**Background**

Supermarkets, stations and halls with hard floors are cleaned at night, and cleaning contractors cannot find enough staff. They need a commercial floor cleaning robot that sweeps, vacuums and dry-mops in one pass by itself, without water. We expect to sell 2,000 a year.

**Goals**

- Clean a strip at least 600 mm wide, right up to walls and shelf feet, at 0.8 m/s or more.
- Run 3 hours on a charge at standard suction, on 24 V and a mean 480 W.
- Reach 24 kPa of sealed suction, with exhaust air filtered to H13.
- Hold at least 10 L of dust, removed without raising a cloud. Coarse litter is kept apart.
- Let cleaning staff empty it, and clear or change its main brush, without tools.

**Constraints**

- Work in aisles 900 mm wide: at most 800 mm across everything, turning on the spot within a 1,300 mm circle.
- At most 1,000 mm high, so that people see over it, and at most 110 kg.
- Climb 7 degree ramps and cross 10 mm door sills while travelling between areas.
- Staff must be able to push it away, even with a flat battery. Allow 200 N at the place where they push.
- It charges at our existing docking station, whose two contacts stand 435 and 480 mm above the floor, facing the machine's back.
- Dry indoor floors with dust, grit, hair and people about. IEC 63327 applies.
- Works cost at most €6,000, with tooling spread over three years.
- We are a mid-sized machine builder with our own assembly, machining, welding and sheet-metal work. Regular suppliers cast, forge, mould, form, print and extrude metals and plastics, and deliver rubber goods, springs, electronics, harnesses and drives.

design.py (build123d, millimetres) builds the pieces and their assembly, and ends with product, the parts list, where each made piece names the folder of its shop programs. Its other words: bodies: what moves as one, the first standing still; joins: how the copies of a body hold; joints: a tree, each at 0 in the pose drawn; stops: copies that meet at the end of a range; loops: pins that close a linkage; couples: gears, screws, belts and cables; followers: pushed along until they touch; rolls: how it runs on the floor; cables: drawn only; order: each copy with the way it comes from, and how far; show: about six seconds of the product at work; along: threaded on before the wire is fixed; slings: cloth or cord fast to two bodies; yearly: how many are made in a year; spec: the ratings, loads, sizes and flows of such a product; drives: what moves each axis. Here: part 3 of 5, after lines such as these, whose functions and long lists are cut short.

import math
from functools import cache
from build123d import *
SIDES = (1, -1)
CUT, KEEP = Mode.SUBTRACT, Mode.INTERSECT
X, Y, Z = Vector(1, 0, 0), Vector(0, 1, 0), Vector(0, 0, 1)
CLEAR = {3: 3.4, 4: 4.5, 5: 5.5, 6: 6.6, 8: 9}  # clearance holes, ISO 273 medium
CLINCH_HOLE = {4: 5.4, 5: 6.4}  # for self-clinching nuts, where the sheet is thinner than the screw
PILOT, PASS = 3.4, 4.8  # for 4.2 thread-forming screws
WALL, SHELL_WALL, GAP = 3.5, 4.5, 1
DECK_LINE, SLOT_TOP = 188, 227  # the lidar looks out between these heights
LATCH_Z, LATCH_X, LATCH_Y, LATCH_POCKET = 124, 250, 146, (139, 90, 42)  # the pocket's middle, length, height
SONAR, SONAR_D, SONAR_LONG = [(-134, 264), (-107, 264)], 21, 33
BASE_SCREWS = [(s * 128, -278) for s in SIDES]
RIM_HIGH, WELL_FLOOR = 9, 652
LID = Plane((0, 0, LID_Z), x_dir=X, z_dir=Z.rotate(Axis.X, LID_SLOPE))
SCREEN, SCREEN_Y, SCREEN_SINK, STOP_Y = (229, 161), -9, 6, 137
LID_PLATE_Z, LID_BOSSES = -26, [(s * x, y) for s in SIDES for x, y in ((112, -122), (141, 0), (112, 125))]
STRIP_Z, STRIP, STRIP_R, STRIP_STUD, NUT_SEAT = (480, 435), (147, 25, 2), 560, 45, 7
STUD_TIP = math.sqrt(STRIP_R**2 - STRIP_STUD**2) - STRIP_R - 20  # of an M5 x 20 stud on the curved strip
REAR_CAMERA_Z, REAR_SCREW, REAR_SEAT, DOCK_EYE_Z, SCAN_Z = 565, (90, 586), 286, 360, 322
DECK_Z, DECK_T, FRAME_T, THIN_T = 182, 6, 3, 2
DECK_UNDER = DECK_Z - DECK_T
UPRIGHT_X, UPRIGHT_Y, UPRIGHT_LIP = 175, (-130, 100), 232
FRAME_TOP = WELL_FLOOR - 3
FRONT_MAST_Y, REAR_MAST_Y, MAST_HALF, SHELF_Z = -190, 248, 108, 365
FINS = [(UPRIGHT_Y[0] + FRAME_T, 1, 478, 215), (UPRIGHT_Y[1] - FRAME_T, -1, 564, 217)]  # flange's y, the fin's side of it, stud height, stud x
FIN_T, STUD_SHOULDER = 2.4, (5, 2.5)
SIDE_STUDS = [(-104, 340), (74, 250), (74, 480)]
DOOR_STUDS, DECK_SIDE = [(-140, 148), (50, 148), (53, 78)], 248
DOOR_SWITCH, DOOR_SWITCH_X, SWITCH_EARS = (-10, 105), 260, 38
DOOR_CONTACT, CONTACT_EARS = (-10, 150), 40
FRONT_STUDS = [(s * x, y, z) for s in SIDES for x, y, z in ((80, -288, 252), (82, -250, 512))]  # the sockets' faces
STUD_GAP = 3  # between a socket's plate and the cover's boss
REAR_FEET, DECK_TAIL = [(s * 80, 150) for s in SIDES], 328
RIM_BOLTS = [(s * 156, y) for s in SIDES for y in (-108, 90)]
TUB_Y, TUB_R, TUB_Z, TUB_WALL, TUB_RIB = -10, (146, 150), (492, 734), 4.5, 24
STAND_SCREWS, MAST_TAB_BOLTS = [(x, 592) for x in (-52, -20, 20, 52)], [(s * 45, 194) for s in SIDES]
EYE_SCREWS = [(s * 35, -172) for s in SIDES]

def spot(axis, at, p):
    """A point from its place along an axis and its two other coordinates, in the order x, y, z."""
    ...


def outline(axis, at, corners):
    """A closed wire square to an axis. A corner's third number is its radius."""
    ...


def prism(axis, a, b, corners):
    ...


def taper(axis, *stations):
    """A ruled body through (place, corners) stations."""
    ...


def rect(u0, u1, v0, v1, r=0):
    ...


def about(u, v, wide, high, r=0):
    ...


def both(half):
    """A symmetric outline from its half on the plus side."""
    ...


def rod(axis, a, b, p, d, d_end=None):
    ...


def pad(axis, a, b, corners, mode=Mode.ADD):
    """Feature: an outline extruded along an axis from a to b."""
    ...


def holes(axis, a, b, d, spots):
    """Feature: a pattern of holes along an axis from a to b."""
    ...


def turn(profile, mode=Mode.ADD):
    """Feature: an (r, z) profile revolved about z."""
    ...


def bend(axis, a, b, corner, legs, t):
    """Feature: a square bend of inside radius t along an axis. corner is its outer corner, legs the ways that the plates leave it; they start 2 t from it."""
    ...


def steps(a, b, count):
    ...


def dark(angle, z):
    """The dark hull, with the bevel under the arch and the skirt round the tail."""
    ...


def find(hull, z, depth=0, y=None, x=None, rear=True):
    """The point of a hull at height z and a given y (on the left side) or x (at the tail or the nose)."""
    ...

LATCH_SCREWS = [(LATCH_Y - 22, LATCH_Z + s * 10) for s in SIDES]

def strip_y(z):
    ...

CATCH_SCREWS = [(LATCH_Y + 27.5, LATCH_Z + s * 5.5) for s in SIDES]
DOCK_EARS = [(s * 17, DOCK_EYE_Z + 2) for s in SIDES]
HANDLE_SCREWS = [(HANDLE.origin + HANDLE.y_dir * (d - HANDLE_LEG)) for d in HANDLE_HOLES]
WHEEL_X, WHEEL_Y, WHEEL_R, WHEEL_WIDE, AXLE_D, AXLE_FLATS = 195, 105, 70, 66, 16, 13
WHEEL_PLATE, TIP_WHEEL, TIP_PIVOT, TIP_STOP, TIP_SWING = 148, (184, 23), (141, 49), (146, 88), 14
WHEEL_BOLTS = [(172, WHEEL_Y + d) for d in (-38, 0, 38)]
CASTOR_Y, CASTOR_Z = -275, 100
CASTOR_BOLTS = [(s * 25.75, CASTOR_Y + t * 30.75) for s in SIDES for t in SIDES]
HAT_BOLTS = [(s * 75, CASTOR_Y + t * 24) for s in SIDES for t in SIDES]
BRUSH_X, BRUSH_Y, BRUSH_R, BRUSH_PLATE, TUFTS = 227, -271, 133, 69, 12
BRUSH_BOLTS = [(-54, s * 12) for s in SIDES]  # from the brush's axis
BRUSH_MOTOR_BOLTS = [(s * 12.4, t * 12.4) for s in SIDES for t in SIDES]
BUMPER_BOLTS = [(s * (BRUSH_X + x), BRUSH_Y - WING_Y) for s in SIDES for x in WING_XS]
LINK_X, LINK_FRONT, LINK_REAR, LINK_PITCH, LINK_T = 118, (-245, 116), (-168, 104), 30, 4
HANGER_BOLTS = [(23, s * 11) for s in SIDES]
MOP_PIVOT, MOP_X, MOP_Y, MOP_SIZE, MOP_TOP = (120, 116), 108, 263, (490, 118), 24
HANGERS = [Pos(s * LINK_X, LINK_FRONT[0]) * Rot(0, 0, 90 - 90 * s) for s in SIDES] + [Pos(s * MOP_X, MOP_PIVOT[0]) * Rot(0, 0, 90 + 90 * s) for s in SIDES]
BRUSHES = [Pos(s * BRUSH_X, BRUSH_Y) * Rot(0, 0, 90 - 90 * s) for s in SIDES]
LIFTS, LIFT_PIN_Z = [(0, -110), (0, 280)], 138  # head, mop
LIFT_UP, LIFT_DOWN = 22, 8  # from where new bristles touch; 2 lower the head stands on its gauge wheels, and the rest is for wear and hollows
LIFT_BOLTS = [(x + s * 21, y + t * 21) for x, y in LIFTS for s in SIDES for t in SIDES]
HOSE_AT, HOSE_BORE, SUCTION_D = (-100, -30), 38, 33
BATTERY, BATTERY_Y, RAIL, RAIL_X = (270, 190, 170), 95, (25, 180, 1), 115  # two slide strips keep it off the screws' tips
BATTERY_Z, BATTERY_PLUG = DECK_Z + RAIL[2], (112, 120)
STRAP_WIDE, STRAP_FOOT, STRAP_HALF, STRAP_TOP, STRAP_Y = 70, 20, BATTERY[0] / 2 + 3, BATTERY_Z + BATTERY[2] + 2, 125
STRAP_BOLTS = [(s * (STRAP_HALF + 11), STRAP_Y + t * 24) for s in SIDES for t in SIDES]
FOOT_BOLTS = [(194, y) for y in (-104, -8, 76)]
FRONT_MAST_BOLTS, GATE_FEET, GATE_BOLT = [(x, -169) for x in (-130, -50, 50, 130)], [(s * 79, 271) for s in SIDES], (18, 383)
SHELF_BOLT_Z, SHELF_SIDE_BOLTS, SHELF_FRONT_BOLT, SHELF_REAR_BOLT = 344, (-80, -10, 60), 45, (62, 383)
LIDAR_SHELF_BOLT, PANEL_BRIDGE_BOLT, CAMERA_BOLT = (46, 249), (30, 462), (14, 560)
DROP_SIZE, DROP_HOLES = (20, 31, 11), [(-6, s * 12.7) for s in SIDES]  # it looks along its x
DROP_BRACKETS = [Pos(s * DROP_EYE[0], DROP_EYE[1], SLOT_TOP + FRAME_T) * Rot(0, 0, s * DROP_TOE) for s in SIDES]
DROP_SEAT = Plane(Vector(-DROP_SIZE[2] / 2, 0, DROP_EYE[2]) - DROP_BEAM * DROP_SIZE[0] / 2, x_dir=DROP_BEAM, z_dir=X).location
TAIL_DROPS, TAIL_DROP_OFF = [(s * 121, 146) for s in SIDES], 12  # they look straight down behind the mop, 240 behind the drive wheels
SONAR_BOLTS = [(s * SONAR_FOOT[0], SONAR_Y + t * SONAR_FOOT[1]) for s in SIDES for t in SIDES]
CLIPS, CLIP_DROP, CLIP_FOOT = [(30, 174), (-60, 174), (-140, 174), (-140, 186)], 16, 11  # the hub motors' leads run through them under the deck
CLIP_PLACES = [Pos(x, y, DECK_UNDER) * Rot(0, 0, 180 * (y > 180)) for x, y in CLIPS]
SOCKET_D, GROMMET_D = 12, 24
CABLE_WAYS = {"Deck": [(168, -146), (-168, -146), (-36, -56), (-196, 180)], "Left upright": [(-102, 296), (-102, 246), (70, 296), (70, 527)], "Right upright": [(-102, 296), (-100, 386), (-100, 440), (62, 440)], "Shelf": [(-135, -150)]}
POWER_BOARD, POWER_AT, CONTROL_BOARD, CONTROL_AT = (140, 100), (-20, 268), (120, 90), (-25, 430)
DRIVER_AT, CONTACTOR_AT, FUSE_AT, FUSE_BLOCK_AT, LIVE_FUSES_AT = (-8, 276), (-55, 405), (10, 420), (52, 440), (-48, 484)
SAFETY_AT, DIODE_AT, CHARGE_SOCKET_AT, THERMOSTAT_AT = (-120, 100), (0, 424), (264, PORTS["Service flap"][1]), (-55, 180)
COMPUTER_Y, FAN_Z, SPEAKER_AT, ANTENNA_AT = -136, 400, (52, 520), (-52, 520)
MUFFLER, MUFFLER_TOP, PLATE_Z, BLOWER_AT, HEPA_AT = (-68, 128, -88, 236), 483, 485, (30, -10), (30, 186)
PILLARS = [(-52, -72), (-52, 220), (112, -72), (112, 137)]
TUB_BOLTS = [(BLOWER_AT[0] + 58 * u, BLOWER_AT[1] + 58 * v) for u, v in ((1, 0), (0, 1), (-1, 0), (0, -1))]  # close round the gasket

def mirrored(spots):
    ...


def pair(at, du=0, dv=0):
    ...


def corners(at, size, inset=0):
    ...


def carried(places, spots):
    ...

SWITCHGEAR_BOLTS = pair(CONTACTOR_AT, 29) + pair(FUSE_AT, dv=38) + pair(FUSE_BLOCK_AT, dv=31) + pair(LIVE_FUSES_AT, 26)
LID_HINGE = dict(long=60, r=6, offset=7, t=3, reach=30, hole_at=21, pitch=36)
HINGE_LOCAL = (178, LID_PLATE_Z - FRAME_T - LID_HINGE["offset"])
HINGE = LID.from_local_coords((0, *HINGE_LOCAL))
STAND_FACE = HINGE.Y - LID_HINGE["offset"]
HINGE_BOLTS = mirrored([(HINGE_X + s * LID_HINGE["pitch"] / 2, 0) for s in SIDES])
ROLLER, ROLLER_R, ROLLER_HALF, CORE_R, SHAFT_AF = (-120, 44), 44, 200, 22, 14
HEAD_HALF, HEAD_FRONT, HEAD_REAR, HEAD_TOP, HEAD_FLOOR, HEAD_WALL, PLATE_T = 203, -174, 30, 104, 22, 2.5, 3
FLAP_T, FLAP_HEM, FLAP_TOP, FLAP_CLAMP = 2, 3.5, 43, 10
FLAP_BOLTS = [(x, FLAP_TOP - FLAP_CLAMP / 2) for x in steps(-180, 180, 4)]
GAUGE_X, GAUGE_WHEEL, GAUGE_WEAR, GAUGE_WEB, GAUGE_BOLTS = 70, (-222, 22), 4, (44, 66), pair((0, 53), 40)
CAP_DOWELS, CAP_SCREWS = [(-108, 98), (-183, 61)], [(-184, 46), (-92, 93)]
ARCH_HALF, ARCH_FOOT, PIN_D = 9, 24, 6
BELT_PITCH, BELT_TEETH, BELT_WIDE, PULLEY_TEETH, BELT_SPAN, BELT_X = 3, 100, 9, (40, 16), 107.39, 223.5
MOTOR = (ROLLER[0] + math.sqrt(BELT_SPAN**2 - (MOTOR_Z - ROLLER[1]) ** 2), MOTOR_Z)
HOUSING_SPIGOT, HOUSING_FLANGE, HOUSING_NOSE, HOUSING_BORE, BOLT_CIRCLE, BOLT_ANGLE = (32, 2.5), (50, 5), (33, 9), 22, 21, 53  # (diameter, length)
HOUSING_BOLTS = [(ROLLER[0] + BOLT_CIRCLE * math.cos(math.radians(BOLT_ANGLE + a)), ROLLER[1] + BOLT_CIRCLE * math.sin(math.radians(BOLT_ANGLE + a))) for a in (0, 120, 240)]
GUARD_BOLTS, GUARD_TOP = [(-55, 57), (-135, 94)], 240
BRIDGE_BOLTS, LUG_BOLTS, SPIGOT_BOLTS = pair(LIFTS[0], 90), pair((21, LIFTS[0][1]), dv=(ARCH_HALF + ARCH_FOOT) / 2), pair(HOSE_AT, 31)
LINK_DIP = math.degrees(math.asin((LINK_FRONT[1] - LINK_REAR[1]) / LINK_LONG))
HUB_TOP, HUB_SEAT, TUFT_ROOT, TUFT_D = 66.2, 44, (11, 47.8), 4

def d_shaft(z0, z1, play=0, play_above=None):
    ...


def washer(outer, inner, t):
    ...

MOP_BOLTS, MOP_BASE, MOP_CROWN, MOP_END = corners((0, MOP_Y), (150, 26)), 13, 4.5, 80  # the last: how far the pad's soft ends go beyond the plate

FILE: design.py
def make_mop_arm():
    t, (y, z), a, b = LINK_T, MOP_PIVOT, MOP_Y - 24, MOP_Y + 26
    edge, root = MOP_X + 1 + t, MOP_TOP + 2 * t
    with BuildPart() as arm:
        pad("z", MOP_TOP, MOP_TOP + t, both([(edge - 2 * t, a), (edge - 2 * t, b), (98, b + 6, 10), (98, 357, 8), (76, 357, 8), (66, b + 2, 8)]))  # two tabs to hold it by
        for s in SIDES:
            bend("y", a, b, (s * edge, MOP_TOP), (-s, 1), t)
            pad("x", s * (edge - t), s * edge, [(a - 14, root), (b, root), (b, 46, 6), (a + 4, 48, 20), (y - 3, z + 17, 11.5), (y - 17, z - 3, 11.5)])
        holes("x", -120, 120, 10, [MOP_PIVOT])
        holes("z", 20, 30, PASS, MOP_BOLTS)
        holes("z", 20, 30, 4, [LIFTS[1]])
    return arm.part


# ---- Air path ----
def muffler_form(depth):
    x0, x1, y0, y1 = MUFFLER
    box = lambda d: rect(x0 + d, x1 - d, y0 + d, y1 - d, 14 - d)
    return taper("z", (SHELF_Z + depth, box(depth + 2.2)), (MUFFLER_TOP + depth, box(depth)))


def muffler_rim(out, inner):
    x0, x1, y0, y1 = MUFFLER
    return rect(x0 - out, x1 + out, y0 - out, y1 + out, 14 + out), rect(x0 + inner, x1 - inner, y0 + inner, y1 - inner, 14 - inner)


def make_muffler():
    with BuildPart() as box:
        add(muffler_form(0))
        pad("z", MUFFLER_TOP - 3, MUFFLER_TOP, muffler_rim(6, 0)[0])
        add(muffler_form(3), mode=CUT)
        floor = SHELF_Z + 2
        add(rod("z", floor, floor + 16, BLOWER_AT, 86, 85.4) - rod("z", floor, floor + 16, BLOWER_AT, 81.2, 81.8))  # the blower's seat
        for y, a, b in ((85, MUFFLER[0] + 3, 70), (130, -10, MUFFLER[1] - 3)):  # baffles
            add(taper("z", (floor, rect(a - 0.2, b + 0.2, y - 1.5, y + 1.5)), (SHELF_Z + 62, rect(a + 0.8, b - 0.8, y - 0.75, y + 0.75))))
        holes("z", SHELF_Z - 1, SHELF_Z + 4, CLEAR[5], PILLARS)
    return box.part


def make_muffler_gasket():
    with BuildPart() as gasket:
        outer, inner = muffler_rim(6, 3)
        pad("z", 0, 3, outer)
        pad("z", 0, 3, inner, CUT)
    return gasket.part


HEPA_SIZE, HEPA_FLANGE, BLOWER_LEADS, LEAD_HOLE = (126, 76, 40), 82, [(115, 95), (-50, 142)], 13
# The HEPA cartridge slides under four studs and is held by a thumb screw; it comes out behind the left side panel, which pulls off by hand.
HEPA_SCREW, HEPA_STUDS = (HEPA_AT[0] + 76, HEPA_AT[1]), corners((HEPA_AT[0] - 10, HEPA_AT[1]), (70, HEPA_FLANGE + STUD_SHOULDER[0] + 0.4))


def make_blower_plate():
    with BuildPart() as plate:
        pad("z", PLATE_Z, PLATE_Z + FRAME_T, muffler_rim(7, 0)[0])
        pad("z", 480, 490, about(*HEPA_AT, 112, 60, 6), CUT)
        for d, spots in {44: [BLOWER_AT], CLEAR[5]: PILLARS, CLINCH_HOLE[5]: TUB_BOLTS + [HEPA_SCREW], 4: HEPA_STUDS, 3: pair(THERMOSTAT_AT, dv=12), LEAD_HOLE: BLOWER_LEADS}.items():
            holes("z", 480, 490, d, spots)
    return plate.part


def make_blower_ring():
    return washer(80, 50, 8)


def make_chamber_gasket():
    return washer(96, 70, 6)


def tub_form(depth):
    (r0, r1), (z0, z1) = TUB_R, TUB_Z
    return Pos(0, TUB_Y) * Solid.revolve(Face(outline("y", 0, [(0, z0 + depth), (r0 - depth, z0 + depth, 9 - depth), (r1 - depth, z1 + depth), (0, z1 + depth)])), 360, Axis.Z)


RISER, INLET_Z, BAG_FACE, BAG_NOTCH = (462, 668), 698, -68, 54  # the bag's collar stands at x = BAG_FACE, in a notch of the bag


def riser(depth):
    """The inlet pipe, which rises beside the bag."""
    return rod("z", TUB_Z[0] + 0.5 - depth, RISER[1] + depth, HOSE_AT, HOSE_BORE + 1 - 2 * depth, HOSE_BORE - 3 - 2 * depth)


def make_bag_chamber():
    z0, z1 = TUB_Z
    with BuildPart() as tub:
        add(tub_form(0))
        add(rod("z", z1 - 4, z1, (0, TUB_Y), 2 * TUB_R[1] + 5))
        add(tub_form(TUB_WALL), mode=CUT)
        add([riser(0), rod("z", RISER[0], z0 + 1, HOSE_AT, HOSE_BORE + 1.8, HOSE_BORE + 2.5)] + [rod("z", PLATE_Z + FRAME_T, z0 + 1, p, 11.6, 12) for p in TUB_BOLTS])
        rib = taper("z", (z0 + 3, rect(-200, 200, -1.45, 1.45)), (z0 + TUB_RIB, rect(-200, 200, -1.05, 1.05)))  # from wall to wall: they carry the floor, and the pre-filter lies on them
        add([Pos(*BLOWER_AT) * Rot(0, 0, 22.5 + 45 * k) * rib & tub_form(TUB_WALL - 1) for k in range(4)] + [rod("z", z0 + 3, z0 + TUB_RIB, BLOWER_AT, 23, 22.4)])
        add(rod("z", z0 + TUB_WALL, z0 + TUB_RIB + 1, BLOWER_AT, 17.4, 18.2), mode=CUT)
        r0, r1 = (r - TUB_WALL for r in TUB_R)
        wedge = lambda r, high, foot, tip: [(r - high, -tip), (r + 0.6, -foot), (r + 0.6, foot), (r - high, tip)]
        stay = taper("z", (z0 + 3, wedge(r0, 4.5, 2.4, 0.55)), (z1 - 14, wedge(r1, 2.4, 1.3, 0.3)))  # they keep the bag off the wall, so that its sides breathe
        add([Pos(0, TUB_Y) * Rot(0, 0, 10 + 20 * k) * stay for k in range(18)])
        add(rod("z", RISER[0] - 1, RISER[1] + 1, HOSE_AT, 33.6, 29), mode=CUT)
        holes("z", 480, 500, CLEAR[5], TUB_BOLTS)
        holes("z", z0 - 1, z0 + 5, 14, [(BLOWER_AT[0] + 26 * math.cos(k * math.pi / 4), BLOWER_AT[1] + 26 * math.sin(k * math.pi / 4)) for k in range(8)])
    return tub.part


COVER_Z, BARBS, COVER_WALL, DOME_FOOT, DOME_RISE = TUB_Z[1] + 2, (45, 135, 225, 315), 4, 144, 26


def dome(more):
    """The cover's crown, more outside its inner face."""
    radius = (DOME_FOOT**2 + DOME_RISE**2) / (2 * DOME_RISE)
    return Pos(0, 0, COVER_Z + DOME_RISE - radius) * Solid.make_sphere(radius + more) & rod("z", COVER_Z - 1 + more / 2, COVER_Z + 50, (0, 0), 2 * TUB_R[1] + 2)


def barb_windows(more=0):
    r = TUB_R[1] + 1.5 - more
    window = taper("z", (COVER_Z - 6 - more, rect(r, r + 12, -11 - more, 11 + more)), (COVER_Z + 5, rect(r - 0.15, r + 12, -11.2 - more, 11.2 + more)))
    return [Rot(0, 0, a) * window for a in BARBS]


def make_chamber_cover():
    """Domed, since the full vacuum lays 1.6 kN on it. Four barbs snap under the chamber's flange, and a tab at each peels it off."""
    r, z = TUB_R[1] + 2.8, COVER_Z
    with BuildPart() as cover:
        turn([(0, z), (r, z), (r + 0.2, z - 11), (r + 2.8, z - 11), (r + 2.5, z + COVER_WALL, 2), (0, z + COVER_WALL)])
        add(dome(COVER_WALL))
        add(dome(0), mode=CUT)
        add([Rot(0, 0, a) * taper("z", (z - 11, rect(r + 1, r + 16, -13, 13, 3)), (z - 8.5, rect(r + 1, r + 15.9, -12.9, 12.9, 3))) for a in BARBS])
        add([Rot(0, 0, a) * prism("y", -10, 10, [(r - 1.2, z - 6), (r + 1, z - 6), (r + 1, z - 11), (r, z - 11), (r - 1.2, z - 7)]) for a in BARBS])
        add(barb_windows(), mode=CUT)
    return cover.part


def make_cover_seal():
    return washer(2 * TUB_R[1] + 6, 2 * TUB_R[1] - 9, 3)


def make_pre_filter():
    with BuildPart() as foam:
        add(rod("z", 0, 10, (0, TUB_Y), 2 * (TUB_R[0] - TUB_WALL) - 1))
        holes("z", 0, 10, HOSE_BORE - 2, [HOSE_AT])  # tight on the riser
    return foam.part


def board(size):
    with BuildPart() as laminate:
        pad("z", 0, 1.6, about(0, 0, *size))
        holes("z", -1, 2, 3.2, corners((0, 0), size, 5))
    return laminate.part


def make_power_board():
    return board(POWER_BOARD)


def make_control_board():
    return board(CONTROL_BOARD)


# ---- Bought parts ----
HEADS = {3: (5.7, 1.65, 2), 4: (7.6, 2.2, 2.5), 5: (9.5, 2.75, 3), 6: (10.5, 3.3, 4), 8: (14, 4.4, 5), 2.9: (5.6, 2.4, 0), 4.2: (8, 3.4, 0)}  # across, high, key


@cache
def screw(d, long):
    across, high, key = HEADS[d]
    with BuildPart() as part:
        turn([(0, -long), (0.38 * d, -long), (d / 2, 0.12 * d - long), (d / 2, 0), (across / 2, 0), (across / 2, high * (0.2 if key else 0.55)), (across * 0.36, high * 0.8), (across * 0.25, high), (0, high)])
        if key:
            extrude(Face(outline("z", high, [(key / math.sqrt(3) * math.cos(k * math.pi / 3), key / math.sqrt(3) * math.sin(k * math.pi / 3)) for k in range(6)])), amount=high * 0.6, dir=-Z, mode=CUT)
        else:
            add([prism("z", high * 0.45, high, about(0, 0, *size)) for size in ((across * 0.5, 0.8), (0.8, across * 0.5))], mode=CUT)
    return part.part


def hexagon(across, z0, z1):
    return prism("z", z0, z1, [(across / math.sqrt(3) * math.cos(k * math.pi / 3), across / math.sqrt(3) * math.sin(k * math.pi / 3)) for k in range(6)])


@cache
def nut(d, across, high):
    with BuildPart() as part:
        add(hexagon(across, 0, high))
        holes("z", 0, high, d, [(0, 0)])
    return part.part


@cache
def standoff(d, across, long, stud):
    with BuildPart() as part:
        add([hexagon(across, 0, long), rod("z", -stud, 0, (0, 0), d)])
        holes("z", long - min(long - 1, 2.5 * d), long, d, [(0, 0)])
    return part.part


@cache
def turned(*profile):
    with BuildPart() as part:
        turn(profile)
    return part.part


def clinch_nut(d, across):
    return turned((d / 2, -0.9), (CLINCH_HOLE[d] / 2, -0.9), (CLINCH_HOLE[d] / 2, 0), (across / 2, 0), (across / 2, 2), (d / 2, 2))


@cache
def shoulder_screw(long):
    """ISO 7379, 8 shoulder, M6; the shoulder starts at z = 0."""
    with BuildPart() as part:
        turn([(0, -9.5), (3, -9.5), (3, 0), (3.98, 0), (3.98, long), (6.5, long), (6.5, long + 5.5), (0, long + 5.5)])
        add(hexagon(4, long + 2.5, long + 6), mode=CUT)
    return part.part


def make_shoulder_stud():
    """M4 with a low head; the shoulder starts at z = 0."""
    d, long = STUD_SHOULDER
    with BuildPart() as stud:
        turn([(0, -4), (2, -4), (2, 0), (d / 2, 0), (d / 2, long), (4.5, long), (4.5, long + 1.5), (3.8, long + 2.2), (0, long + 2.2)])
        add(hexagon(2.5, long + 0.4, long + 3), mode=CUT)
    return stud.part


def make_thumb_screw():
    with BuildPart() as screw:
        turn([(0, -10), (2, -10), (2.5, -9.5), (2.5, 0), (5, 0), (5, 7.5), (10, 7.5, 0.5), (10, 11.5, 0.5), (0, 11.5)])
        with PolarLocations(10.2, 24):
            Cylinder(0.6, 24, mode=CUT)
    return screw.part


def make_clevis_pin():
    """Its head bears on z = 0, and the groove lies just beyond the fork."""
    r = PIN_D / 2 - 0.03
    return turned((0, -2), (5, -2), (5, 0), (r, 0), (r, 16.1), (2, 16.1), (2, 16.85), (r, 16.85), (r, 18.4), (r - 0.6, 19), (0, 19))


def make_e_clip():
    with BuildPart() as clip:
        turn(rect(2, 4.5, 0, 0.7))
        pad("z", 0, 0.7, rect(0, 5, -1.67, 1.67), CUT)
    return clip.part


def make_ring_lug():
    """Its palm lies on z = 0, the barrel along x."""
    with BuildPart() as lug:
        pad("z", 0, 1.7, [(-4.75, -4.75, 4.7), (5, -4.75), (11, -2), (11, 2), (5, 4.75), (-4.75, 4.75, 4.7)])
        add(rod("x", 10.25, 18.25, (0, 2.75), 5.5))
        holes("x", 11.5, 19, 3.8, [(0, 2.75)])
        holes("z", -1, 2, 5.3, [(0, 0)])
    return lug.part


def make_cable_clip():
    """It hangs under z = 0, with its eye along x."""
    with BuildPart() as clip:
        pad("z", -2, 0, rect(-5, 5, -CLIP_FOOT - 5, 1.5, 2))
        pad("x", -4, 4, rect(-1.5, 1.5, 4 - CLIP_DROP, -1))
        add(rod("x", -4, 4, (0, -CLIP_DROP), 9))
        holes("x", -5, 5, 6.1, [(0, -CLIP_DROP)])
        holes("z", -3, 1, CLEAR[4], [(0, -CLIP_FOOT)])
    return clip.part


def make_drain_spout():
    """Its flange lies on z = 0, and its lip springs out under the well's floor."""
    floor = FRAME_TOP - WELL_FLOOR
    return turned((3.5, -19), (4.6, -19), (5.3, -15), (5, -15), (5, -7), (7, floor - 0.8), (7, floor), (6.1, floor), (6.1, 0), (8, 0), (7.5, 0.8), (3.5, 0.8))


def make_hub_stator():
    """Along z from the bracket's face, outward."""
    middle = WHEEL_X - WHEEL_PLATE
    with BuildPart() as stator:
        turn([(0, -17), (AXLE_D / 2, -17), (AXLE_D / 2, 0), (15, 0), (15, 2), (36, 2), (36, 12), (10, 12), (10, middle - 16), (49, middle - 16), (49, middle + 16), (10, middle + 16), (10, middle + 28), (0, middle + 28)])  # axle, brake, winding
        add([prism("z", -17, 0, rect(s * AXLE_FLATS / 2, s * 10, -10, 10)) for s in SIDES], mode=CUT)
    return stator.part


BRAKE_LEVER, BRAKE_THROW = 30, 35  # it leans forward from upright; pulled back, it holds the brake off


def make_brake_lever():
    """Round the brake's drum, its arm along y; a hand reaches it over the tyre once the door is off."""
    with BuildPart() as lever:
        add(rod("z", 5, 10, (0, 0), 80))
        pad("z", 5, 10, [(-9, 36), (9, 36), (6, 84, 5), (-6, 84, 5)])
        holes("z", 4, 11, 72.1, [(0, 0)])
    return lever.part


def make_hub_rotor():
    a, b = WHEEL_X - WHEEL_WIDE / 2 - WHEEL_PLATE, WHEEL_X + WHEEL_WIDE / 2 - WHEEL_PLATE
    with BuildPart() as rotor:
        turn([(10.05, a), (62, a), (62, a + 3), (57, a + 3), (57, b - 3), (62, b - 3), (62, b), (52, b), (49, b + 3), (0, b + 3), (0, b - 4.9), (10.05, b - 4.9), (10.05, b - 15), (49.6, b - 15), (49.6, a + 15), (10.05, a + 15)])
        holes("z", b - 2, b, 4, [(57 * math.cos(k * math.pi / 3), 57 * math.sin(k * math.pi / 3)) for k in range(6)])
    return rotor.part


def make_tyre():
    a, b = WHEEL_X - WHEEL_WIDE / 2 - WHEEL_PLATE, WHEEL_X + WHEEL_WIDE / 2 - WHEEL_PLATE
    return turned((57, a + 3), (62, a + 3), (62, a), (WHEEL_R - 3, a), (WHEEL_R, a + 6), (WHEEL_R, b - 6), (WHEEL_R - 3, b), (62, b), (62, b - 3), (57, b - 3))

def make_brush_motor():
    """Its face is z = 0, the body above."""
    with BuildPart() as motor:
        turn([(4.03, -2), (11, -2), (11, 0), (21, 0), (21, 38), (19, 38), (19, 94), (17, 96), (0, 96), (0, 20), (4.03, 20)])
        holes("z", 0, 8, 4, BRUSH_MOTOR_BOLTS)
    return motor.part


BRUSH_FACE = BRUSH_PLATE + LINK_T


def make_brush_shaft():
    with BuildPart() as shaft:
        add([rod("z", HUB_TOP - BRUSH_FACE, 19.9, (0, 0), 8), d_shaft(HUB_SEAT - BRUSH_FACE, HUB_TOP - BRUSH_FACE)])
        holes("z", HUB_SEAT - BRUSH_FACE, HUB_SEAT - BRUSH_FACE + 12, 4, [(0, 0)])
    return shaft.part


def make_roller_motor():
    """Its face is z = 0, the body below."""
    with BuildPart() as motor:
        turn([(0, -108), (22, -108), (24, -106), (24, 0), (10.5, 0), (10.5, 2), (4.03, 2), (4.03, -60), (0, -60)])
        holes("z", -10, 0, 4, pair((0, 0), 18))
    return motor.part


def make_lift_body():
    with BuildPart() as body:
        pad("z", 0, 6, about(0, 0, 54, 54, 5))
        turn([(0, 6), (16, 6), (16, 70), (19, 70), (19, 104), (0, 104)])
        pad("z", 70, 104, rect(0, 52, -16, 16, 8))  # gearbox
        add(rod("z", 16, 70, (35, 0), 30))  # motor
        turn([(0, 0), (8.05, 0), (8.05, 34 - LIFT_DOWN), (10.1, 34 - LIFT_DOWN), (10.1, 38 + LIFT_UP), (0, 38 + LIFT_UP)], CUT)
        holes("z", 0, 6, CLEAR[4], corners((0, 0), (42, 42)))
    return body.part


def make_lift_rod():
    """The pin's centre is z = 0."""
    with BuildPart() as ram:
        turn([(0, -7), (7, -7), (8, -6), (8, 78), (10, 78), (10, 82), (0, 82)])
        pad("y", -9, 9, rect(-2.6, 2.6, -8, 34), CUT)
        holes("x", -9, 9, PIN_D, [(0, 0)])
    return ram.part


def belt_point(s, h):
    """The point s along the belt from the top of the roller's pulley, h outside its pitch line."""
    r1, r2 = (n * BELT_PITCH / (2 * math.pi) for n in PULLEY_TEETH)
    a = math.asin((r1 - r2) / BELT_SPAN)
    run = BELT_SPAN * math.cos(a)
    if s < run:
        return (r1 + h) * math.sin(a) + s * math.cos(a), (r1 + h) * math.cos(a) - s * math.sin(a)
    if (s := s - run) < r2 * (math.pi - 2 * a):
        return BELT_SPAN + (r2 + h) * math.sin(a + s / r2), (r2 + h) * math.cos(a + s / r2)
    if (s := s - r2 * (math.pi - 2 * a)) < run:
        return BELT_SPAN + (r2 + h) * math.sin(a) - s * math.cos(a), -(r2 + h) * math.cos(a) - s * math.sin(a)
    t = a - math.pi / 2 - (s - run) / r1
    return (r1 + h) * math.cos(t), (r1 + h) * math.sin(t)


def make_belt():
    r1, r2 = (n * BELT_PITCH / (2 * math.pi) + 0.8 for n in PULLEY_TEETH)
    a = math.asin((r1 - r2) / BELT_SPAN)
    p, q = (r1 * math.sin(a), r1 * math.cos(a)), (BELT_SPAN + r2 * math.sin(a), r2 * math.cos(a))
    with BuildPart() as belt:
        with BuildLine(Plane.XY.offset(-BELT_WIDE / 2)) as back:
            Line(p, q)
            ThreePointArc(q, (BELT_SPAN + r2, 0), (q[0], -q[1]))
            Line((q[0], -q[1]), (p[0], -p[1]))
            ThreePointArc((p[0], -p[1]), (-r1, 0), p)
        teeth = [belt_point((k + 0.5) * BELT_PITCH + u, h) for k in range(BELT_TEETH) for u, h in ((-1, -0.381), (-0.5, -1.5), (0.5, -1.5), (1, -0.381))]
        extrude(Face(back.wire(), [outline("z", -BELT_WIDE / 2, teeth)]), amount=BELT_WIDE, dir=Z)
    return belt.part


def pulley(teeth, bore, hub):
    """HTD 3M; the belt's middle is z = 0, the hub above."""
    r = teeth * BELT_PITCH / (2 * math.pi) - 0.381
    rim = [((r - dr) * math.cos(a), (r - dr) * math.sin(a)) for k in range(teeth) for u, dr in ((-1.05, 0), (-0.6, 1.25), (0.6, 1.25), (1.05, 0)) for a in [(k + 0.5) * 2 * math.pi / teeth + u / r]]
    with BuildPart() as wheel:
        pad("z", -5.2, 5.2, rim)
        add([rod("z", s * 5.2, s * 6.3, (0, 0), 2 * r + 4) for s in SIDES] + [rod("z", 6.3, 13.5, (0, 0), hub)])
        holes("z", -7, 14, bore, [(0, 0)])
        holes("x", 0, hub, 4, [(0, 9.9)])
    return wheel.part


def make_blower_body():
    """Its foot is z = 0. Air enters at the eye and leaves through the ports round the fan case."""
    with BuildPart() as body:
        turn([(0, 0), (40, 0), (40, 66), (65, 66), (65, 100), (45, 105), (20, 105), (20, 102), (44, 102), (62, 97.5), (62, 70), (5.03, 70), (5.03, 20), (0, 20)])
        add([Rot(0, 0, k * 45) * prism("x", 55, 70, about(0, 82, 28, 14)) for k in range(8)], mode=CUT)
    return body.part


def make_impeller():
    with BuildPart() as rotor:
        turn([(0, 20.1), (5, 20.1), (5, 78), (54, 78), (54, 80), (7, 80), (4, 90), (0, 90)])
        add([Rot(0, 0, k * 360 / 7) * prism("z", 79, 94, [(17, -0.5), (44, 26), (43, 27), (16.4, 0.5)]) for k in range(7)])
    return rotor.part


def make_hepa():
    long, wide, high = HEPA_SIZE
    tab = HEPA_SCREW[0] - HEPA_AT[0]
    with BuildPart() as cartridge:
        pad("z", 0, STUD_SHOULDER[1], about(0, 0, long, HEPA_FLANGE, 4))
        pad("z", 0, 4, rect(0, tab + 9, -15, 15, 6))
        pad("z", 0, high, about(0, 0, long, wide, 4))
        add([prism("z", -1, high + 1, about(x, 0, 4, 62)) for x in steps(-55, 55, 22)], mode=CUT)  # between the pleats
        holes("z", -1, 5, CLEAR[5], [(tab, 0)])
    return cartridge.part


BAG_Z = TUB_Z[0] + TUB_RIB + 10


def bag_form(depth):
    r, z1, half = TUB_R[0] - TUB_WALL - 5, TUB_Z[1] - 8, BAG_NOTCH / 2 + depth
    body = Pos(0, TUB_Y) * turned((0, BAG_Z + depth), (r - depth, BAG_Z + depth, 12 - depth), (r + 4 - depth, z1 - depth, 18 - depth), (0, z1 - depth))
    return body - prism("z", BAG_Z - 1, z1 + 1, rect(-200, BAG_FACE + depth, HOSE_AT[1] - half, HOSE_AT[1] + half, 2 + depth))


def make_bag():
    """It is filled through a collar at the top of its side. The elbow comes out with it, is pulled from the collar, and the slide is pushed down over the hole."""
    y, top = HOSE_AT[1], TUB_Z[1] - 3
    with BuildPart() as bag:
        add(bag_form(0))
        add(bag_form(1), mode=CUT)
        pad("x", BAG_FACE - 3, BAG_FACE, rect(y - 24, y + 24, INLET_Z - 26, top, 4))  # the collar
        pad("x", BAG_FACE - 4.5, BAG_FACE - 3, rect(y - 21, y + 21, INLET_Z + 22, top + 8, 3))  # the slide's grip
        holes("x", BAG_FACE - 5, BAG_FACE + 2, HOSE_BORE + 1.6, [(y, INLET_Z)])
    return bag.part


def make_inlet_elbow():
    """Its socket is pushed onto the riser."""
    (x, y), r = HOSE_AT, INLET_Z - RISER[1]
    with BuildPart() as elbow:
        with BuildLine() as path:
            FilletPolyline((x, y, RISER[1] - 15), (x, y, INLET_Z), (BAG_FACE + 12, y, INLET_Z), radius=r - 2)
        with BuildSketch(Plane((x, y, RISER[1] - 15))):
            Circle(HOSE_BORE / 2 + 1)
            Circle(HOSE_BORE / 2 - 1.7, mode=CUT)
        sweep(path=path.line)
    return elbow.part


def make_hose():
    z0, z1, r = HEAD_TOP + 2.5, RISER[0] + 22, HOSE_BORE / 2
    ribs = [p for z in steps(z0 + 34, z1 - 34, 21) for p in ((r + 1.5, z - 3), (r + 3, z), (r + 1.5, z + 3))]
    return turned((r, z0), (r + 3, z0), (r + 3, z0 + 24), *ribs, (r + 3, z1 - 24), (r + 3, z1), (r, z1))


def make_hose_clip():
    with BuildPart() as clip:
        turn(rect(HOSE_BORE / 2 + 2.8, HOSE_BORE / 2 + 3.8, -6, 6))
        add([Rot(0, 0, s * 14) * prism("z", -s * 5, -s, rect(HOSE_BORE / 2 + 3.3, HOSE_BORE / 2 + 8, -0.5, 0.5)) for s in SIDES])  # its ears
    return clip.part


def make_battery():
    wide, deep, high = BATTERY
    with BuildPart() as case:
        pad("z", 0, high, about(0, 0, wide, deep, 8))
        pad("y", deep / 2, deep / 2 + 12, about(*BATTERY_PLUG, 24, 56, 3))  # a keyed two-pole socket
        add(rod("y", deep / 2, deep / 2 + 10, (-BATTERY_PLUG[0], BATTERY_PLUG[1]), 16))  # its data socket
    return case.part


def make_battery_rail():
    with BuildPart() as strip:
        pad("z", 0, RAIL[2], about(0, 0, *RAIL[:2]))
    return strip.part


def make_battery_pad():
    with BuildPart() as foam:
        pad("z", 0, 3, about(0, 0, BATTERY[0] - 20, STRAP_WIDE - 2, 4))
    return foam.part


@cache
def cased(long, wide, high, pitch, d, fins=0, plugs=0, eye=0):
    """A cased unit on z = 0, with two ears along x."""
    with BuildPart() as unit:
        pad("z", 0, high, about(0, 0, long, wide, min(wide / 8, 4)))
        pad("z", 0, 2, about(0, 0, pitch + 2.4 * d, min(wide, 4 * d), d))
        holes("z", 0, 2, CLEAR[d], pair((0, 0), pitch / 2))
        if fins:
            add([prism("z", high - 8, high, about(x, 0, long / fins / 2, wide)) for x in steps(8 - long / 2, long / 2 - 8, fins - 1)], mode=CUT)
        if plugs:
            add([prism("x", s * (long / 2 - 4), s * long / 2, about((k - (plugs - 1) / 2) * 16, high / 2 + 1, 11, 8)) for s in SIDES for k in range(plugs)], mode=CUT)
        if eye:
            add(rod("z", high - 2, high, (0, 0), eye * 0.7, eye), mode=CUT)
    return unit.part


def make_door_contact():
    """Two sprung plungers, which press on the door's pad."""
    with BuildPart() as block:
        add(cased(30, 16, 5, CONTACT_EARS, 3))
        add([rod("z", 5, DOOR_SWITCH_X - 4 - DECK_SIDE, p, 5) for p in pair((0, 0), 7)])
    return block.part


def make_drop_sensor():
    long, wide, thick = DROP_SIZE
    with BuildPart() as sensor:
        pad("z", 0, thick, about(0, 0, long, wide, 1.5))
        add([rod("x", long / 2 - 1, long / 2, (s * 4, thick / 2), 5, 6) for s in SIDES], mode=CUT)
        holes("z", -1, thick + 1, 3.2, DROP_HOLES)
    return sensor.part


def make_charge_socket():
    """Its foot is z = 0, its ears lie along x, and its mouth looks along -y."""
    with BuildPart() as socket:
        pad("z", 0, 2, about(0, 0, 44, 12, 3))
        pad("z", 0, 42, rect(-12, 12, -6, 26, 3))
        pad("y", -7, 10, about(0, 28, 16, 22, 2), CUT)
        holes("z", 0, 2, CLEAR[3], pair((0, 0), 18))
    return socket.part


def make_fan():
    with BuildPart() as fan:
        pad("z", 0, 15, about(0, 0, 60, 60, 4))
        holes("z", 0, 15, 57, [(0, 0)])
        add([rod("z", 0, 14, (0, 0), 26)] + [Rot(0, 0, k * 360 / 7) * prism("x", 10, 29, [(-6, 1), (-4.5, 1), (6, 13), (4.5, 13)]) for k in range(7)])
        holes("z", 0, 15, CLEAR[4], corners((0, 0), (50, 50)))
    return fan.part


def depth_camera(wide, high, deep, window, lenses, ears=0):
    """Its back is z = 0; window: width, height and rise of the glass."""
    top = deep + window[2]
    with BuildPart() as camera:
        pad("z", 0, deep, about(0, 0, wide, high, 5))
        pad("z", deep, top, about(0, 0, *window[:2], window[1] / 2 - 0.1))
        for x, d in lenses:
            add(rod("z", top - 1, top, (x, 0), d * 0.6, d), mode=CUT)
        if ears:
            pad("z", deep - 4, deep - 2, about(0, 0, 2 * ears + 9, 10, 4))
            holes("z", 0, deep, 3.2, pair((0, 0), ears))
        else:
            holes("z", 0, 7, 3, pair((0, 0), 20))
    return camera.part


def make_dock_camera():
    with BuildPart() as camera:
        pad("z", 0, 2, about(0, 0, 42, 22, 3))
        turn([(0, 2), (9.8, 2), (9.8, 18), (7, 18), (6.5, 16.5), (3, 17.5), (0, 17.7)])
        holes("z", 0, 2, 3.2, [(x, DOCK_EYE_Z - z) for x, z in DOCK_EARS])
    return camera.part


def make_line_sensor():
    with BuildPart() as sensor:
        pad("z", 0, 38, about(0, 0, 56, 44, 4))
        pad("z", 38, 44.5, about(0, 0, 40, 16, 2))
        add([prism("z", 43, 45, about(s * 11, 0, 14, 12)) for s in SIDES], mode=CUT)
        pad("z", 0, 3, about(0, 0, 82, 14, 4))
        holes("z", 0, 3, CLEAR[3], pair((0, 0), 36))
    return sensor.part


def make_lidar():
    """It hangs upside down: the body stands on z = 0."""
    with BuildPart() as body:
        pad("z", 0, 50, about(0, 0, 60, 60, 6))
        holes("z", 0, 8, 3, corners((0, 0), (48, 48)))
    return body.part


def make_screen():
    with BuildPart() as screen:
        pad("z", LID_PLATE_Z, -SCREEN_SINK, about(0, SCREEN_Y, SCREEN[0] + 19, SCREEN[1] + 19, 4))
        pad("z", LID_PLATE_Z - 6, LID_PLATE_Z, about(0, SCREEN_Y, 205, 137, 15))
    return screen.part


def make_sonar():
    """Its face follows the panel, and leans toward its own x."""
    with BuildPart() as sonar:
        add([rod("z", -10, 4, (0, 0), SONAR_D - 0.1), rod("z", -SONAR_LONG, -10, (0, 0), 12)])
        face = Rot(0, 9, 0)
        add([face * rod("z", 0.5, 9, (0, 0), 40), face * (rod("z", -0.2, 1, (0, 0), 16.6) - rod("z", -0.2, 1, (0, 0), 15))], mode=CUT)
    return sonar.part


def hinge_leaf(fixed, d, long, r, offset, t, reach, hole_at, pitch):
    """Half of a friction hinge about x. The leaf runs to -y, its mounting face at z = offset."""
    end, middle = (long / 2, 0.1) if fixed else (-long / 2, -0.1)
    with BuildPart() as leaf:
        add(rod("x", middle, end, (0, 0), 2 * r))
        pad("z", offset - t, offset, [(-end, -r - 0.6), (-end, -reach, 3), (end, -reach, 3), (end, 0), (middle, 0), (middle, -r - 0.6)])
        if fixed:
            add(rod("x", 2 - long / 2, 0.1, (0, 0), r))
        else:
            holes("x", 0, end + 1.9, r + 0.04, [(0, 0)])
        holes("z", offset - t - 1, offset + 1, CLEAR[d], pair((0, -hole_at), pitch / 2))
    return leaf.part


def make_eye_bolt():
    with BuildPart() as bolt:
        add([rod("z", -10, 0, (0, 0), 4), rod("z", 0, 3, (0, 0), 9), rod("x", -1.5, 1.5, (0, 9), 14)])
        holes("x", -2, 2, 8, [(0, 9)])
    return bolt.part


def make_stop_body():
    """A 22 mm stop button; the panel's front is z = 0."""
    with BuildPart() as body:
        turn([(0, -13), (11, -13), (11, 0), (14.75, 0), (14.75, 11, 1.2), (9.2, 11), (9.2, 5), (0, 5)])
    return body.part


def make_stop_head():
    with BuildPart() as head:
        turn([(0, 10), (9, 10), (9, 20), (16.5, 20, 1.5), (16.5, 36.5, 2), (20, 37.5), (20, 39, 0.6), (0, 39)])
        add([Rot(0, 0, k * 60) * rod("z", 19, 36, (21, 0), 12) for k in range(6)], mode=CUT)  # flutes to twist it by
        with BuildSketch(Plane.XY.offset(39)):  # arrows show the way to release it
            for a in (0, 120, 240):
                SlotArc(CenterArc((0, 0), 10, a, 70), 1.6)
                with Locations(Rot(0, 0, a) * Pos(10, 0) * Rot(0, 0, 30)):
                    RegularPolygon(2.8, 3)
        extrude(amount=-0.7, mode=CUT)
    return head.part


def make_stop_nut():
    with BuildPart() as collar:
        turn(rect(11, 14.5, -8, -2))
        with PolarLocations(14.5, 12):
            Cylinder(1.45, 20, mode=CUT)
    return collar.part


def make_stop_contacts():
    with BuildPart() as contacts:
        pad("z", -19, -13, about(0, 0, 29.5, 29.5, 2))
        for s in SIDES:
            pad("z", -47, -19, about(s * 5, 0, 9.7, 38))
        holes("z", -47, -45, 6.5, corners((0, 0), (10, 28)))  # terminal screws
    return contacts.part


CASTOR_TRAIL, CASTOR_R, CASTOR_HOLES = 30, 37.5, (51.5, 61.5)


def make_castor_plate():
    """Its top is z = 0."""
    with BuildPart() as plate:
        pad("z", -2.5, 0, about(0, 0, 67, 77, 6))
        turn([(0, -2.5), (18, -2.5), (23, -6.5), (5, -6.5), (5, -14.2), (7.4, -14.2), (4.8, -16.6), (0, -16.6)])  # ball race and king pin
        holes("z", -3, 1, 8.2, corners((0, 0), CASTOR_HOLES))
    return plate.part


def make_castor_fork():
    axle = (CASTOR_TRAIL, CASTOR_R - CASTOR_Z)
    with BuildPart() as fork:
        pad("y", -30, 50, rect(-18.5, 18.5, -100, -11.5, 6))
        pad("y", -30, 50, rect(-16, 16, -110, -14, 3.5), CUT)
        pad("x", -20, 20, [(-25, -11), (-25, -20.5), (axle[0] + 12, axle[1] - 24, 10), (axle[0] + 10, axle[1] + 4, 10), (25, -20.5), (25, -11)], KEEP)
        turn([(5.1, -11.5), (25, -11.5), (23, -6.7), (5.1, -6.7)])
        holes("z", -20, 0, 10.2, [(0, 0)])
        add(rod("x", -24, 24, axle, 8))
        add([Pos(s * 18.5, *axle) * Rot(0, s * 90, 0) * hexagon(13, 0, 5) for s in SIDES])
    return fork.part


def make_castor_wheel():
    with BuildPart() as wheel:
        half = [(4.1, 15.8), (9.2, 15.8), (9.2, 5), (24.8, 5), (24.8, 11.7), (28.5, 11.7), (28.5, 12.5), (CASTOR_R, 12.5, 4)]
        turn(half + [(r, -z, *round_off) for r, z, *round_off in half[::-1]])
    return wheel.part


LATCH_PIVOT, LATCH_BAIL, LATCH_HOOK = (0, 7), (-6, 5), 19.5  # (x, z) on the latch's back


def make_latch_base():
    with BuildPart() as base:
        pad("z", 0, 1, [(-28, -14, 4), (-16, -14, 4), (-16, -5.3), (4.2, -5.3), (4.2, 5.3), (-16, 5.3), (-16, 14, 4), (-28, 14, 4)])
        for s in SIDES:
            pad("y", s * 4.3, s * 5.3, [(-4.2, 1), (4.2, 1), (4.2, 11.2, 4), (-4.2, 11.2, 4)])
        add([rod("y", -7.2, 7.2, LATCH_PIVOT, 3)] + [rod("y", s * 6.6, s * 7.2, LATCH_PIVOT, 4.8) for s in SIDES])
        holes("z", -1, 2, 3.4, [(y - LATCH_Y, z - LATCH_Z) for y, z in LATCH_SCREWS])
    return base.part


def make_latch_lever():
    with BuildPart() as lever:
        pad("y", -6.5, 6.5, [(5.5, 12.5, 5), (-32, 12.5), (-38, 14.5), (-38, 13.5), (-32, 11.5), (-27, 10.5), (-7, 2.4), (5.5, 1.2, 5)])
        pad("y", -5.5, 5.5, [(-32, 0), (8, 0), (8, 14), (0, 14), (0, 11.5), (-32, 11.5)], CUT)
        holes("y", -7, 7, 3.1, [LATCH_PIVOT])
        holes("y", -7, 7, 2.6, [LATCH_BAIL])
    return lever.part


def make_latch_bail():
    (x, z), bar, side = LATCH_BAIL, LATCH_HOOK + 1.25, 8.75
    with BuildPart() as bail:
        with BuildLine() as path:
            FilletPolyline((x, -5.5, z), (x, -side, z), (bar, -side, z), (bar, side, z), (x, side, z), (x, 5.5, z), radius=2)
        with BuildSketch(Plane((x, -5.5, z), z_dir=Y)):
            Circle(1.25)
        sweep(path=path.line)
    return bail.part


def make_catch_plate():
    """The hook's bearing line is x = 0."""
    with BuildPart() as plate:
        pad("z", 0, 1, rect(0.2, 12.4, -10, 10, 1.5))
        pad("y", -5, 5, [(-1, 0, 1), (1, 0), (1, 1), (0, 1), (0, 9.4, 2.4), (2.5, 9.4), (2.5, 10.4), (-1, 10.4, 3.4)])
        holes("z", -1, 2, 3.4, [(y - LATCH_Y - LATCH_HOOK, z - LATCH_Z) for y, z in CATCH_SCREWS])
    return plate.part


def make_charging_stud():
    """Along y; its end lies on the strip's back."""
    with BuildPart() as stud:
        add(rod("y", STUD_TIP, 0, (0, 0), 5))
        add(rod("z", -5, 5, (-STRIP_STUD, -STRIP_R), 2 * STRIP_R), mode=KEEP)
    return stud.part


def make_socket(sheet):
    """A rubber socket for a ball stud, with a barb behind the sheet; the sheet's face is z = 0."""
    half = SOCKET_D / 2 + 0.15
    return turned((3.2, -sheet - 4), (half - 0.8, -sheet - 4), (half + 0.8, -sheet), (half, -sheet), (half, 0), (8.5, 0), (8.5, 2), (3, 2), (2.4, 1), (2.4, -1), (3.2, -2))


@cache
def make_grommet(sheet, hole=GROMMET_D, bore=20.2, squeeze=0.1):
    """The sheet's middle is z = 0."""
    r, half = hole / 2 + squeeze, [(0, sheet / 2), (2.5 - squeeze, sheet / 2), (2.5 - squeeze, sheet / 2 + 1.5), ((bore - hole) / 2 - squeeze, sheet / 2 + 1.5)]
    return turned(*((r + dr, s * z) for s in SIDES for dr, z in half[::s]))


def make_ball_stud():
    return turned((0, -6), (2, -6), (3.1, -4), (3.1, -2), (2.4, -1.1), (2.4, 2), (4, 2), (4, STUD_GAP), (2.1, STUD_GAP), (2.1, STUD_GAP + 8.4), (1.6, STUD_GAP + 9), (0, STUD_GAP + 9))


def make_bush():
    return turned((4.02, 0.15), (7.5, 0.15), (7.5, 1), (5.02, 1), (5.02, 5.2), (4.7, 5.5), (4.02, 5.5))


def make_tip_wheel():
    return turned((4.05, 0.3), (8, 0.3), (8, 3), (14, 3), (14, 1), (20, 1, 3), (20, 15, 3), (14, 15), (14, 13), (8, 13), (8, 15.7), (4.05, 15.7))


def make_post():
    high = SLOT_TOP - DECK_Z
    return turned((0, -5), (2, -5), (2, 0), (3.75, 0), (3.75, high), (2, high), (2, high - 10), (0, high - 10))


def make_rivet_nut():
    return turned((3, -12), (4.4, -12), (4.52, -2), (4.52, 0), (6.5, 0), (6.5, 1), (3.6, 1), (3.6, -5), (3, -5))


def make_main_switch():
    with BuildPart() as switch:
        turn([(0, -20), (10.5, -20), (10.5, -9), (11.65, -WALL - 0.1), (11.05, -WALL - 0.1), (11.05, 0), (13, 0), (12.5, 2), (0, 2)])
        pad("y", -6, 6, [(-8, 2), (8, 2), (8, 5), (0, 3.5), (-8, 5)])
    return switch.part


# ---- Where the copies go ----
def facing(axis, at, p, way=1, x_dir=None):
    """A place whose z points along an axis (way 1) or against it (way -1)."""
    return Plane(spot(axis, at, p), x_dir=x_dir or (Y * way if axis == "x" else X), z_dir=spot(axis, way, (0, 0))).location


def seats(axis, at, way, spots, frame=Location()):
    return [frame * facing(axis, at, p, way) for p in spots]


def sideways(x, way, spots):
    """Seats on both sides, the left first; way 1 looks outward."""
    return [place for s in SIDES for place in seats("x", s * x, s * way, spots)]


def along_roller(x, centre=ROLLER, way=1, angle=0):
    """A place on the roller's or its motor's axis; at angle 0 its x points from the one to the other."""
    return facing("x", x, centre, way, Vector(0, MOTOR[0] - ROLLER[0], MOTOR[1] - ROLLER[1]).normalized()) * Rot(0, 0, angle)


def sonar_place(side, y, z):
    at = find(dark, z, y=y)
    lean = Vector(0, find(dark, z, y=y - 5).X - find(dark, z, y=y + 5).X, find(dark, z - 5, y=y).X - find(dark, z + 5, y=y).X)
    return facing("x", side * at.X, (y, z), side, lean.normalized())


WHEELS = sideways(WHEEL_PLATE, 1, [(WHEEL_Y, WHEEL_R)])
TIP_FACE = WHEEL_PLATE - DECK_T
TIP_WHEELS, TIP_STOPS = sideways(TIP_FACE - 1, 1, [TIP_WHEEL]), sideways(TIP_FACE, -1, [TIP_STOP])
GAUGE_WHEELS = sideways(GAUGE_X, 1, [GAUGE_WHEEL])
LINK_PINS = [(y, z + up) for up in (0, LINK_PITCH) for y, z in (LINK_FRONT, LINK_REAR)]
PIVOTS = sideways(LINK_X + LINK_T, 1, LINK_PINS) + sideways(MOP_X, 1, [MOP_PIVOT]) + sideways(TIP_FACE, -1, [TIP_PIVOT])
LINKS = [facing("x", s * (LINK_X + LINK_T + 1), LINK_FRONT, s, Y.rotate(Axis.X, -LINK_DIP)) for s in SIDES]
HEAD_SIDE = HEAD_HALF + PLATE_T
CAP_SIDE = HEAD_SIDE + PLATE_T
BEARING_HOUSINGS = [facing("x", s * x, ROLLER, s, Y.rotate(Axis.X, BOLT_ANGLE)) for s, x in zip(SIDES, (HEAD_SIDE, CAP_SIDE))]
BEARINGS = [place * Pos(0, 0, -HOUSING_SPIGOT[1]) for place in BEARING_HOUSINGS]
ROLLER_CAP = along_roller(-ROLLER_HALF) * Rot(180, 0, 90)
WRAP = math.degrees(math.acos((PULLEY_TEETH[0] - PULLEY_TEETH[1]) * BELT_PITCH / (2 * math.pi * BELT_SPAN)))  # where the belt leaves the pulleys
PULLEYS = [along_roller(BELT_X, angle=WRAP), along_roller(BELT_X, MOTOR, angle=WRAP + BELT_SPAN * math.sin(math.radians(WRAP)) * 360 / (PULLEY_TEETH[1] * BELT_PITCH))]
SOCKETS = sideways(UPRIGHT_LIP, 1, SIDE_STUDS) + [facing("y", y, (x, z), -1) for x, y, z in FRONT_STUDS]
DOOR_SOCKETS = sideways(DECK_SIDE, 1, DOOR_STUDS) + seats("y", DECK_TAIL, 1, REAR_FEET)
LATCHES = [facing("x", s * LATCH_X, (LATCH_Y, LATCH_Z), s, Y) for s in SIDES]
STUDS = [Pos(s * STRIP_STUD, strip_y(z), z) * Rot(0, 90 - 90 * s, 0) for z in STRIP_Z for s in SIDES]
# On each stud a washer and a nut hold the strip; on the left ones the lead's lug is clamped between that nut and a second, so no plastic is in its joint.
STUD_SEATS = [place * facing("y", -NUT_SEAT, (0, 0), -1, -X) for place in STUDS]
LUG_SEATS = [place * Pos(0, 0, 5.7) for place in STUD_SEATS[::2]]
DROP_SENSORS = [place * DROP_SEAT for place in DROP_BRACKETS] + [facing("y", DECK_TAIL + TAIL_DROP_OFF, p, 1, -Z) for p in TAIL_DROPS]
SHOULDER_STUDS = [place for y, way, z, x in FINS for place in seats("y", y, way, mirrored([(x, z)]))] + seats("z", PLATE_Z + FRAME_T, 1, HEPA_STUDS)
THUMB_SCREWS = seats("x", -CAP_SIDE, -1, CAP_SCREWS) + seats("z", PLATE_Z + FRAME_T + 4, 1, [HEPA_SCREW])
LIFT_PINS = [facing("x", -8, (y, LIFT_PIN_Z)) for x, y in LIFTS]
HANDLE_BOLTS = [(p.Y, p.Z) for p in HANDLE_SCREWS]
POWER, CONTROL = facing("x", UPRIGHT_X + 8, POWER_AT), facing("x", -UPRIGHT_X - 8, CONTROL_AT, -1)
BOARD_SEATS = [board_place * Pos(*p) for board_place, size in ((POWER, POWER_BOARD), (CONTROL, CONTROL_BOARD)) for p in corners((0, 0), size, 5)]
SHEETS = {"Left upright": ("x", UPRIGHT_X - FRAME_T / 2), "Right upright": ("x", FRAME_T / 2 - UPRIGHT_X), "Shelf": ("z", SHELF_Z - FRAME_T / 2)}
GROMMETS = [(plate, facing(*middle, p)) for plate, middle in SHEETS.items() for p in CABLE_WAYS[plate]]
STOP = LID.location * Pos(0, STOP_Y, LID_PLATE_Z)
BLOWER, REAR_FACE, GATE_FACE = Pos(*BLOWER_AT, SHELF_Z + 9), REAR_MAST_Y + FRAME_T, REAR_MAST_Y + 2 * FRAME_T

# What each set of screws holds: thread, length, seats. 2.9 and 4.2 form their own thread; metric screws and axle nuts carry a locking patch.
SCREWS = {
    "wheel brackets": (6, 12, seats("z", DECK_UNDER - DECK_T, -1, mirrored(WHEEL_BOLTS))),
    "castor": (8, 16, seats("z", CASTOR_Z - 2.5, -1, CASTOR_BOLTS)),
    "castor bracket": (6, 10, seats("z", DECK_UNDER - LINK_T, -1, HAT_BOLTS)),
    "hangers": (6, 10, seats("z", DECK_UNDER - LINK_T, -1, carried(HANGERS, HANGER_BOLTS))),
    "uprights": (6, 10, seats("z", DECK_Z + FRAME_T, 1, mirrored(FOOT_BOLTS))),
    "front mast": (6, 10, seats("z", DECK_Z + FRAME_T, 1, FRONT_MAST_BOLTS)),
    "gate feet": (6, 10, seats("z", DECK_Z + FRAME_T, 1, GATE_FEET)),
    "handle": (6, 16, sideways(UPRIGHT_X - FRAME_T, -1, HANDLE_BOLTS)),
    "brush brackets": (5, 10, seats("z", DECK_UNDER - LINK_T, -1, carried(BRUSHES, BRUSH_BOLTS))),
    "strap": (5, 8, seats("z", DECK_Z + 2, 1, STRAP_BOLTS)),
    "shelf left": (5, 8, seats("x", UPRIGHT_X, 1, [(y, SHELF_BOLT_Z) for y in SHELF_SIDE_BOLTS])),
    "shelf right": (5, 8, seats("x", -UPRIGHT_X, -1, [(y, SHELF_BOLT_Z) for y in SHELF_SIDE_BOLTS])),
    "shelf front": (5, 8, seats("y", FRONT_MAST_Y, -1, pair((0, SHELF_BOLT_Z), SHELF_FRONT_BOLT))),
    "shelf rear": (5, 8, seats("y", REAR_FACE, 1, mirrored([SHELF_REAR_BOLT]))),
    "lidar shelf": (5, 8, seats("y", FRONT_MAST_Y - FRAME_T, -1, mirrored([LIDAR_SHELF_BOLT]))),
    "panel bridge": (5, 8, seats("y", FRONT_MAST_Y - FRAME_T, -1, mirrored([PANEL_BRIDGE_BOLT]))),
    "bumper plate": (5, 10, seats("z", BRUSH_PLATE, -1, BUMPER_BOLTS)),
    "gauge bracket": (5, 10, seats("y", HEAD_FRONT - LINK_T, -1, GAUGE_BOLTS)),
    "gate": (5, 12, seats("y", GATE_FACE, 1, mirrored([GATE_BOLT]))),
    "rim": (5, 8, seats("z", WELL_FLOOR, 1, RIM_BOLTS)),
    "rim on mast": (5, 8, seats("z", WELL_FLOOR, 1, MAST_TAB_BOLTS)),
    "spigot": (5, 8, seats("z", HEAD_TOP + 2.5, 1, SPIGOT_BOLTS)),
    "stand": (5, 8, seats("y", STAND_FACE + FRAME_T, 1, STAND_SCREWS)),
    "bridge": (5, 10, seats("z", HEAD_TOP + LINK_T, 1, BRIDGE_BOLTS)),
    "blower plate": (5, 10, seats("z", PLATE_Z + FRAME_T, 1, PILLARS)),
    "lug": (5, 16, seats("z", HEAD_TOP + 2 * LINK_T, 1, LUG_BOLTS)),
    "chamber": (5, 16, seats("z", TUB_Z[0] + TUB_WALL, 1, TUB_BOLTS)),
    "camera bracket": (4, 8, seats("y", FRONT_MAST_Y - 2, -1, mirrored([CAMERA_BOLT]))),
    "eye bracket": (4, 8, seats("z", FRAME_TOP, -1, EYE_SCREWS)),
    "hinge stand": (4, 8, seats("y", STAND_FACE + LID_HINGE["t"], 1, [(x, HINGE.Z - LID_HINGE["hole_at"]) for x, _ in HINGE_BOLTS])),
    "lid hinges": (4, 8, seats("z", HINGE_LOCAL[1] + LID_HINGE["offset"] - LID_HINGE["t"], -1, [(x, HINGE_LOCAL[0] - LID_HINGE["hole_at"]) for x, _ in HINGE_BOLTS], LID.location)),
    "guard": (3, 6, seats("x", HEAD_SIDE + 2.5, 1, GUARD_BOLTS)),

    "switchgear": (4, 8, seats("x", UPRIGHT_X + 2, 1, SWITCHGEAR_BOLTS)),
    "wheel driver": (4, 8, seats("x", -UPRIGHT_X - 2, -1, pair(DRIVER_AT, 72))),
    "line sensor": (3, 6, seats("y", GATE_FACE + 3, 1, pair((0, SCAN_Z), 36))),
    "front flap": (4, 10, seats("y", HEAD_FRONT - FLAP_T - THIN_T, -1, FLAP_BOLTS)),
    "safety controller": (4, 8, seats("z", SHELF_Z + 2, 1, pair(SAFETY_AT, dv=63))),
    "charge diode": (4, 8, seats("y", REAR_FACE + 2, 1, pair(DIODE_AT, 31))),
    "charge socket": (3, 6, seats("x", MAST_HALF + 2, 1, pair(CHARGE_SOCKET_AT, dv=18))),
    "sonar brackets": (4, 8, seats("z", DECK_Z + THIN_T, 1, SONAR_BOLTS)),
    "clips": (4, 8, seats("z", DECK_UNDER - 2, -1, carried(CLIP_PLACES, [(0, -CLIP_FOOT)]))),
    "computer": (4, 8, seats("z", SHELF_Z + 2, 1, pair((0, COMPUTER_Y), 83))),
    "brush motors": (4, 10, seats("z", BRUSH_PLATE, -1, carried(BRUSHES, BRUSH_MOTOR_BOLTS))),
    "base cover": (4, 8, seats("z", DECK_LINE - 3, 1, BASE_SCREWS)),
    "left housing": (3, 8, seats("x", HEAD_SIDE + 5, 1, HOUSING_BOLTS)),
    "right housing": (3, 8, seats("x", -CAP_SIDE - 5, -1, HOUSING_BOLTS)),
    "thermostat": (3, 6, seats("z", PLATE_Z + FRAME_T + 2, 1, pair(THERMOSTAT_AT, dv=12))),
    "lifts": (4, 12, seats("z", DECK_Z + 6, 1, LIFT_BOLTS)),
    "hubs": (4, 12, seats("z", HUB_SEAT - 4, -1, mirrored([(BRUSH_X, BRUSH_Y)]))),
    "rear cover top": (4, 12, seats("y", REAR_SEAT + WALL, 1, mirrored([REAR_SCREW]))),
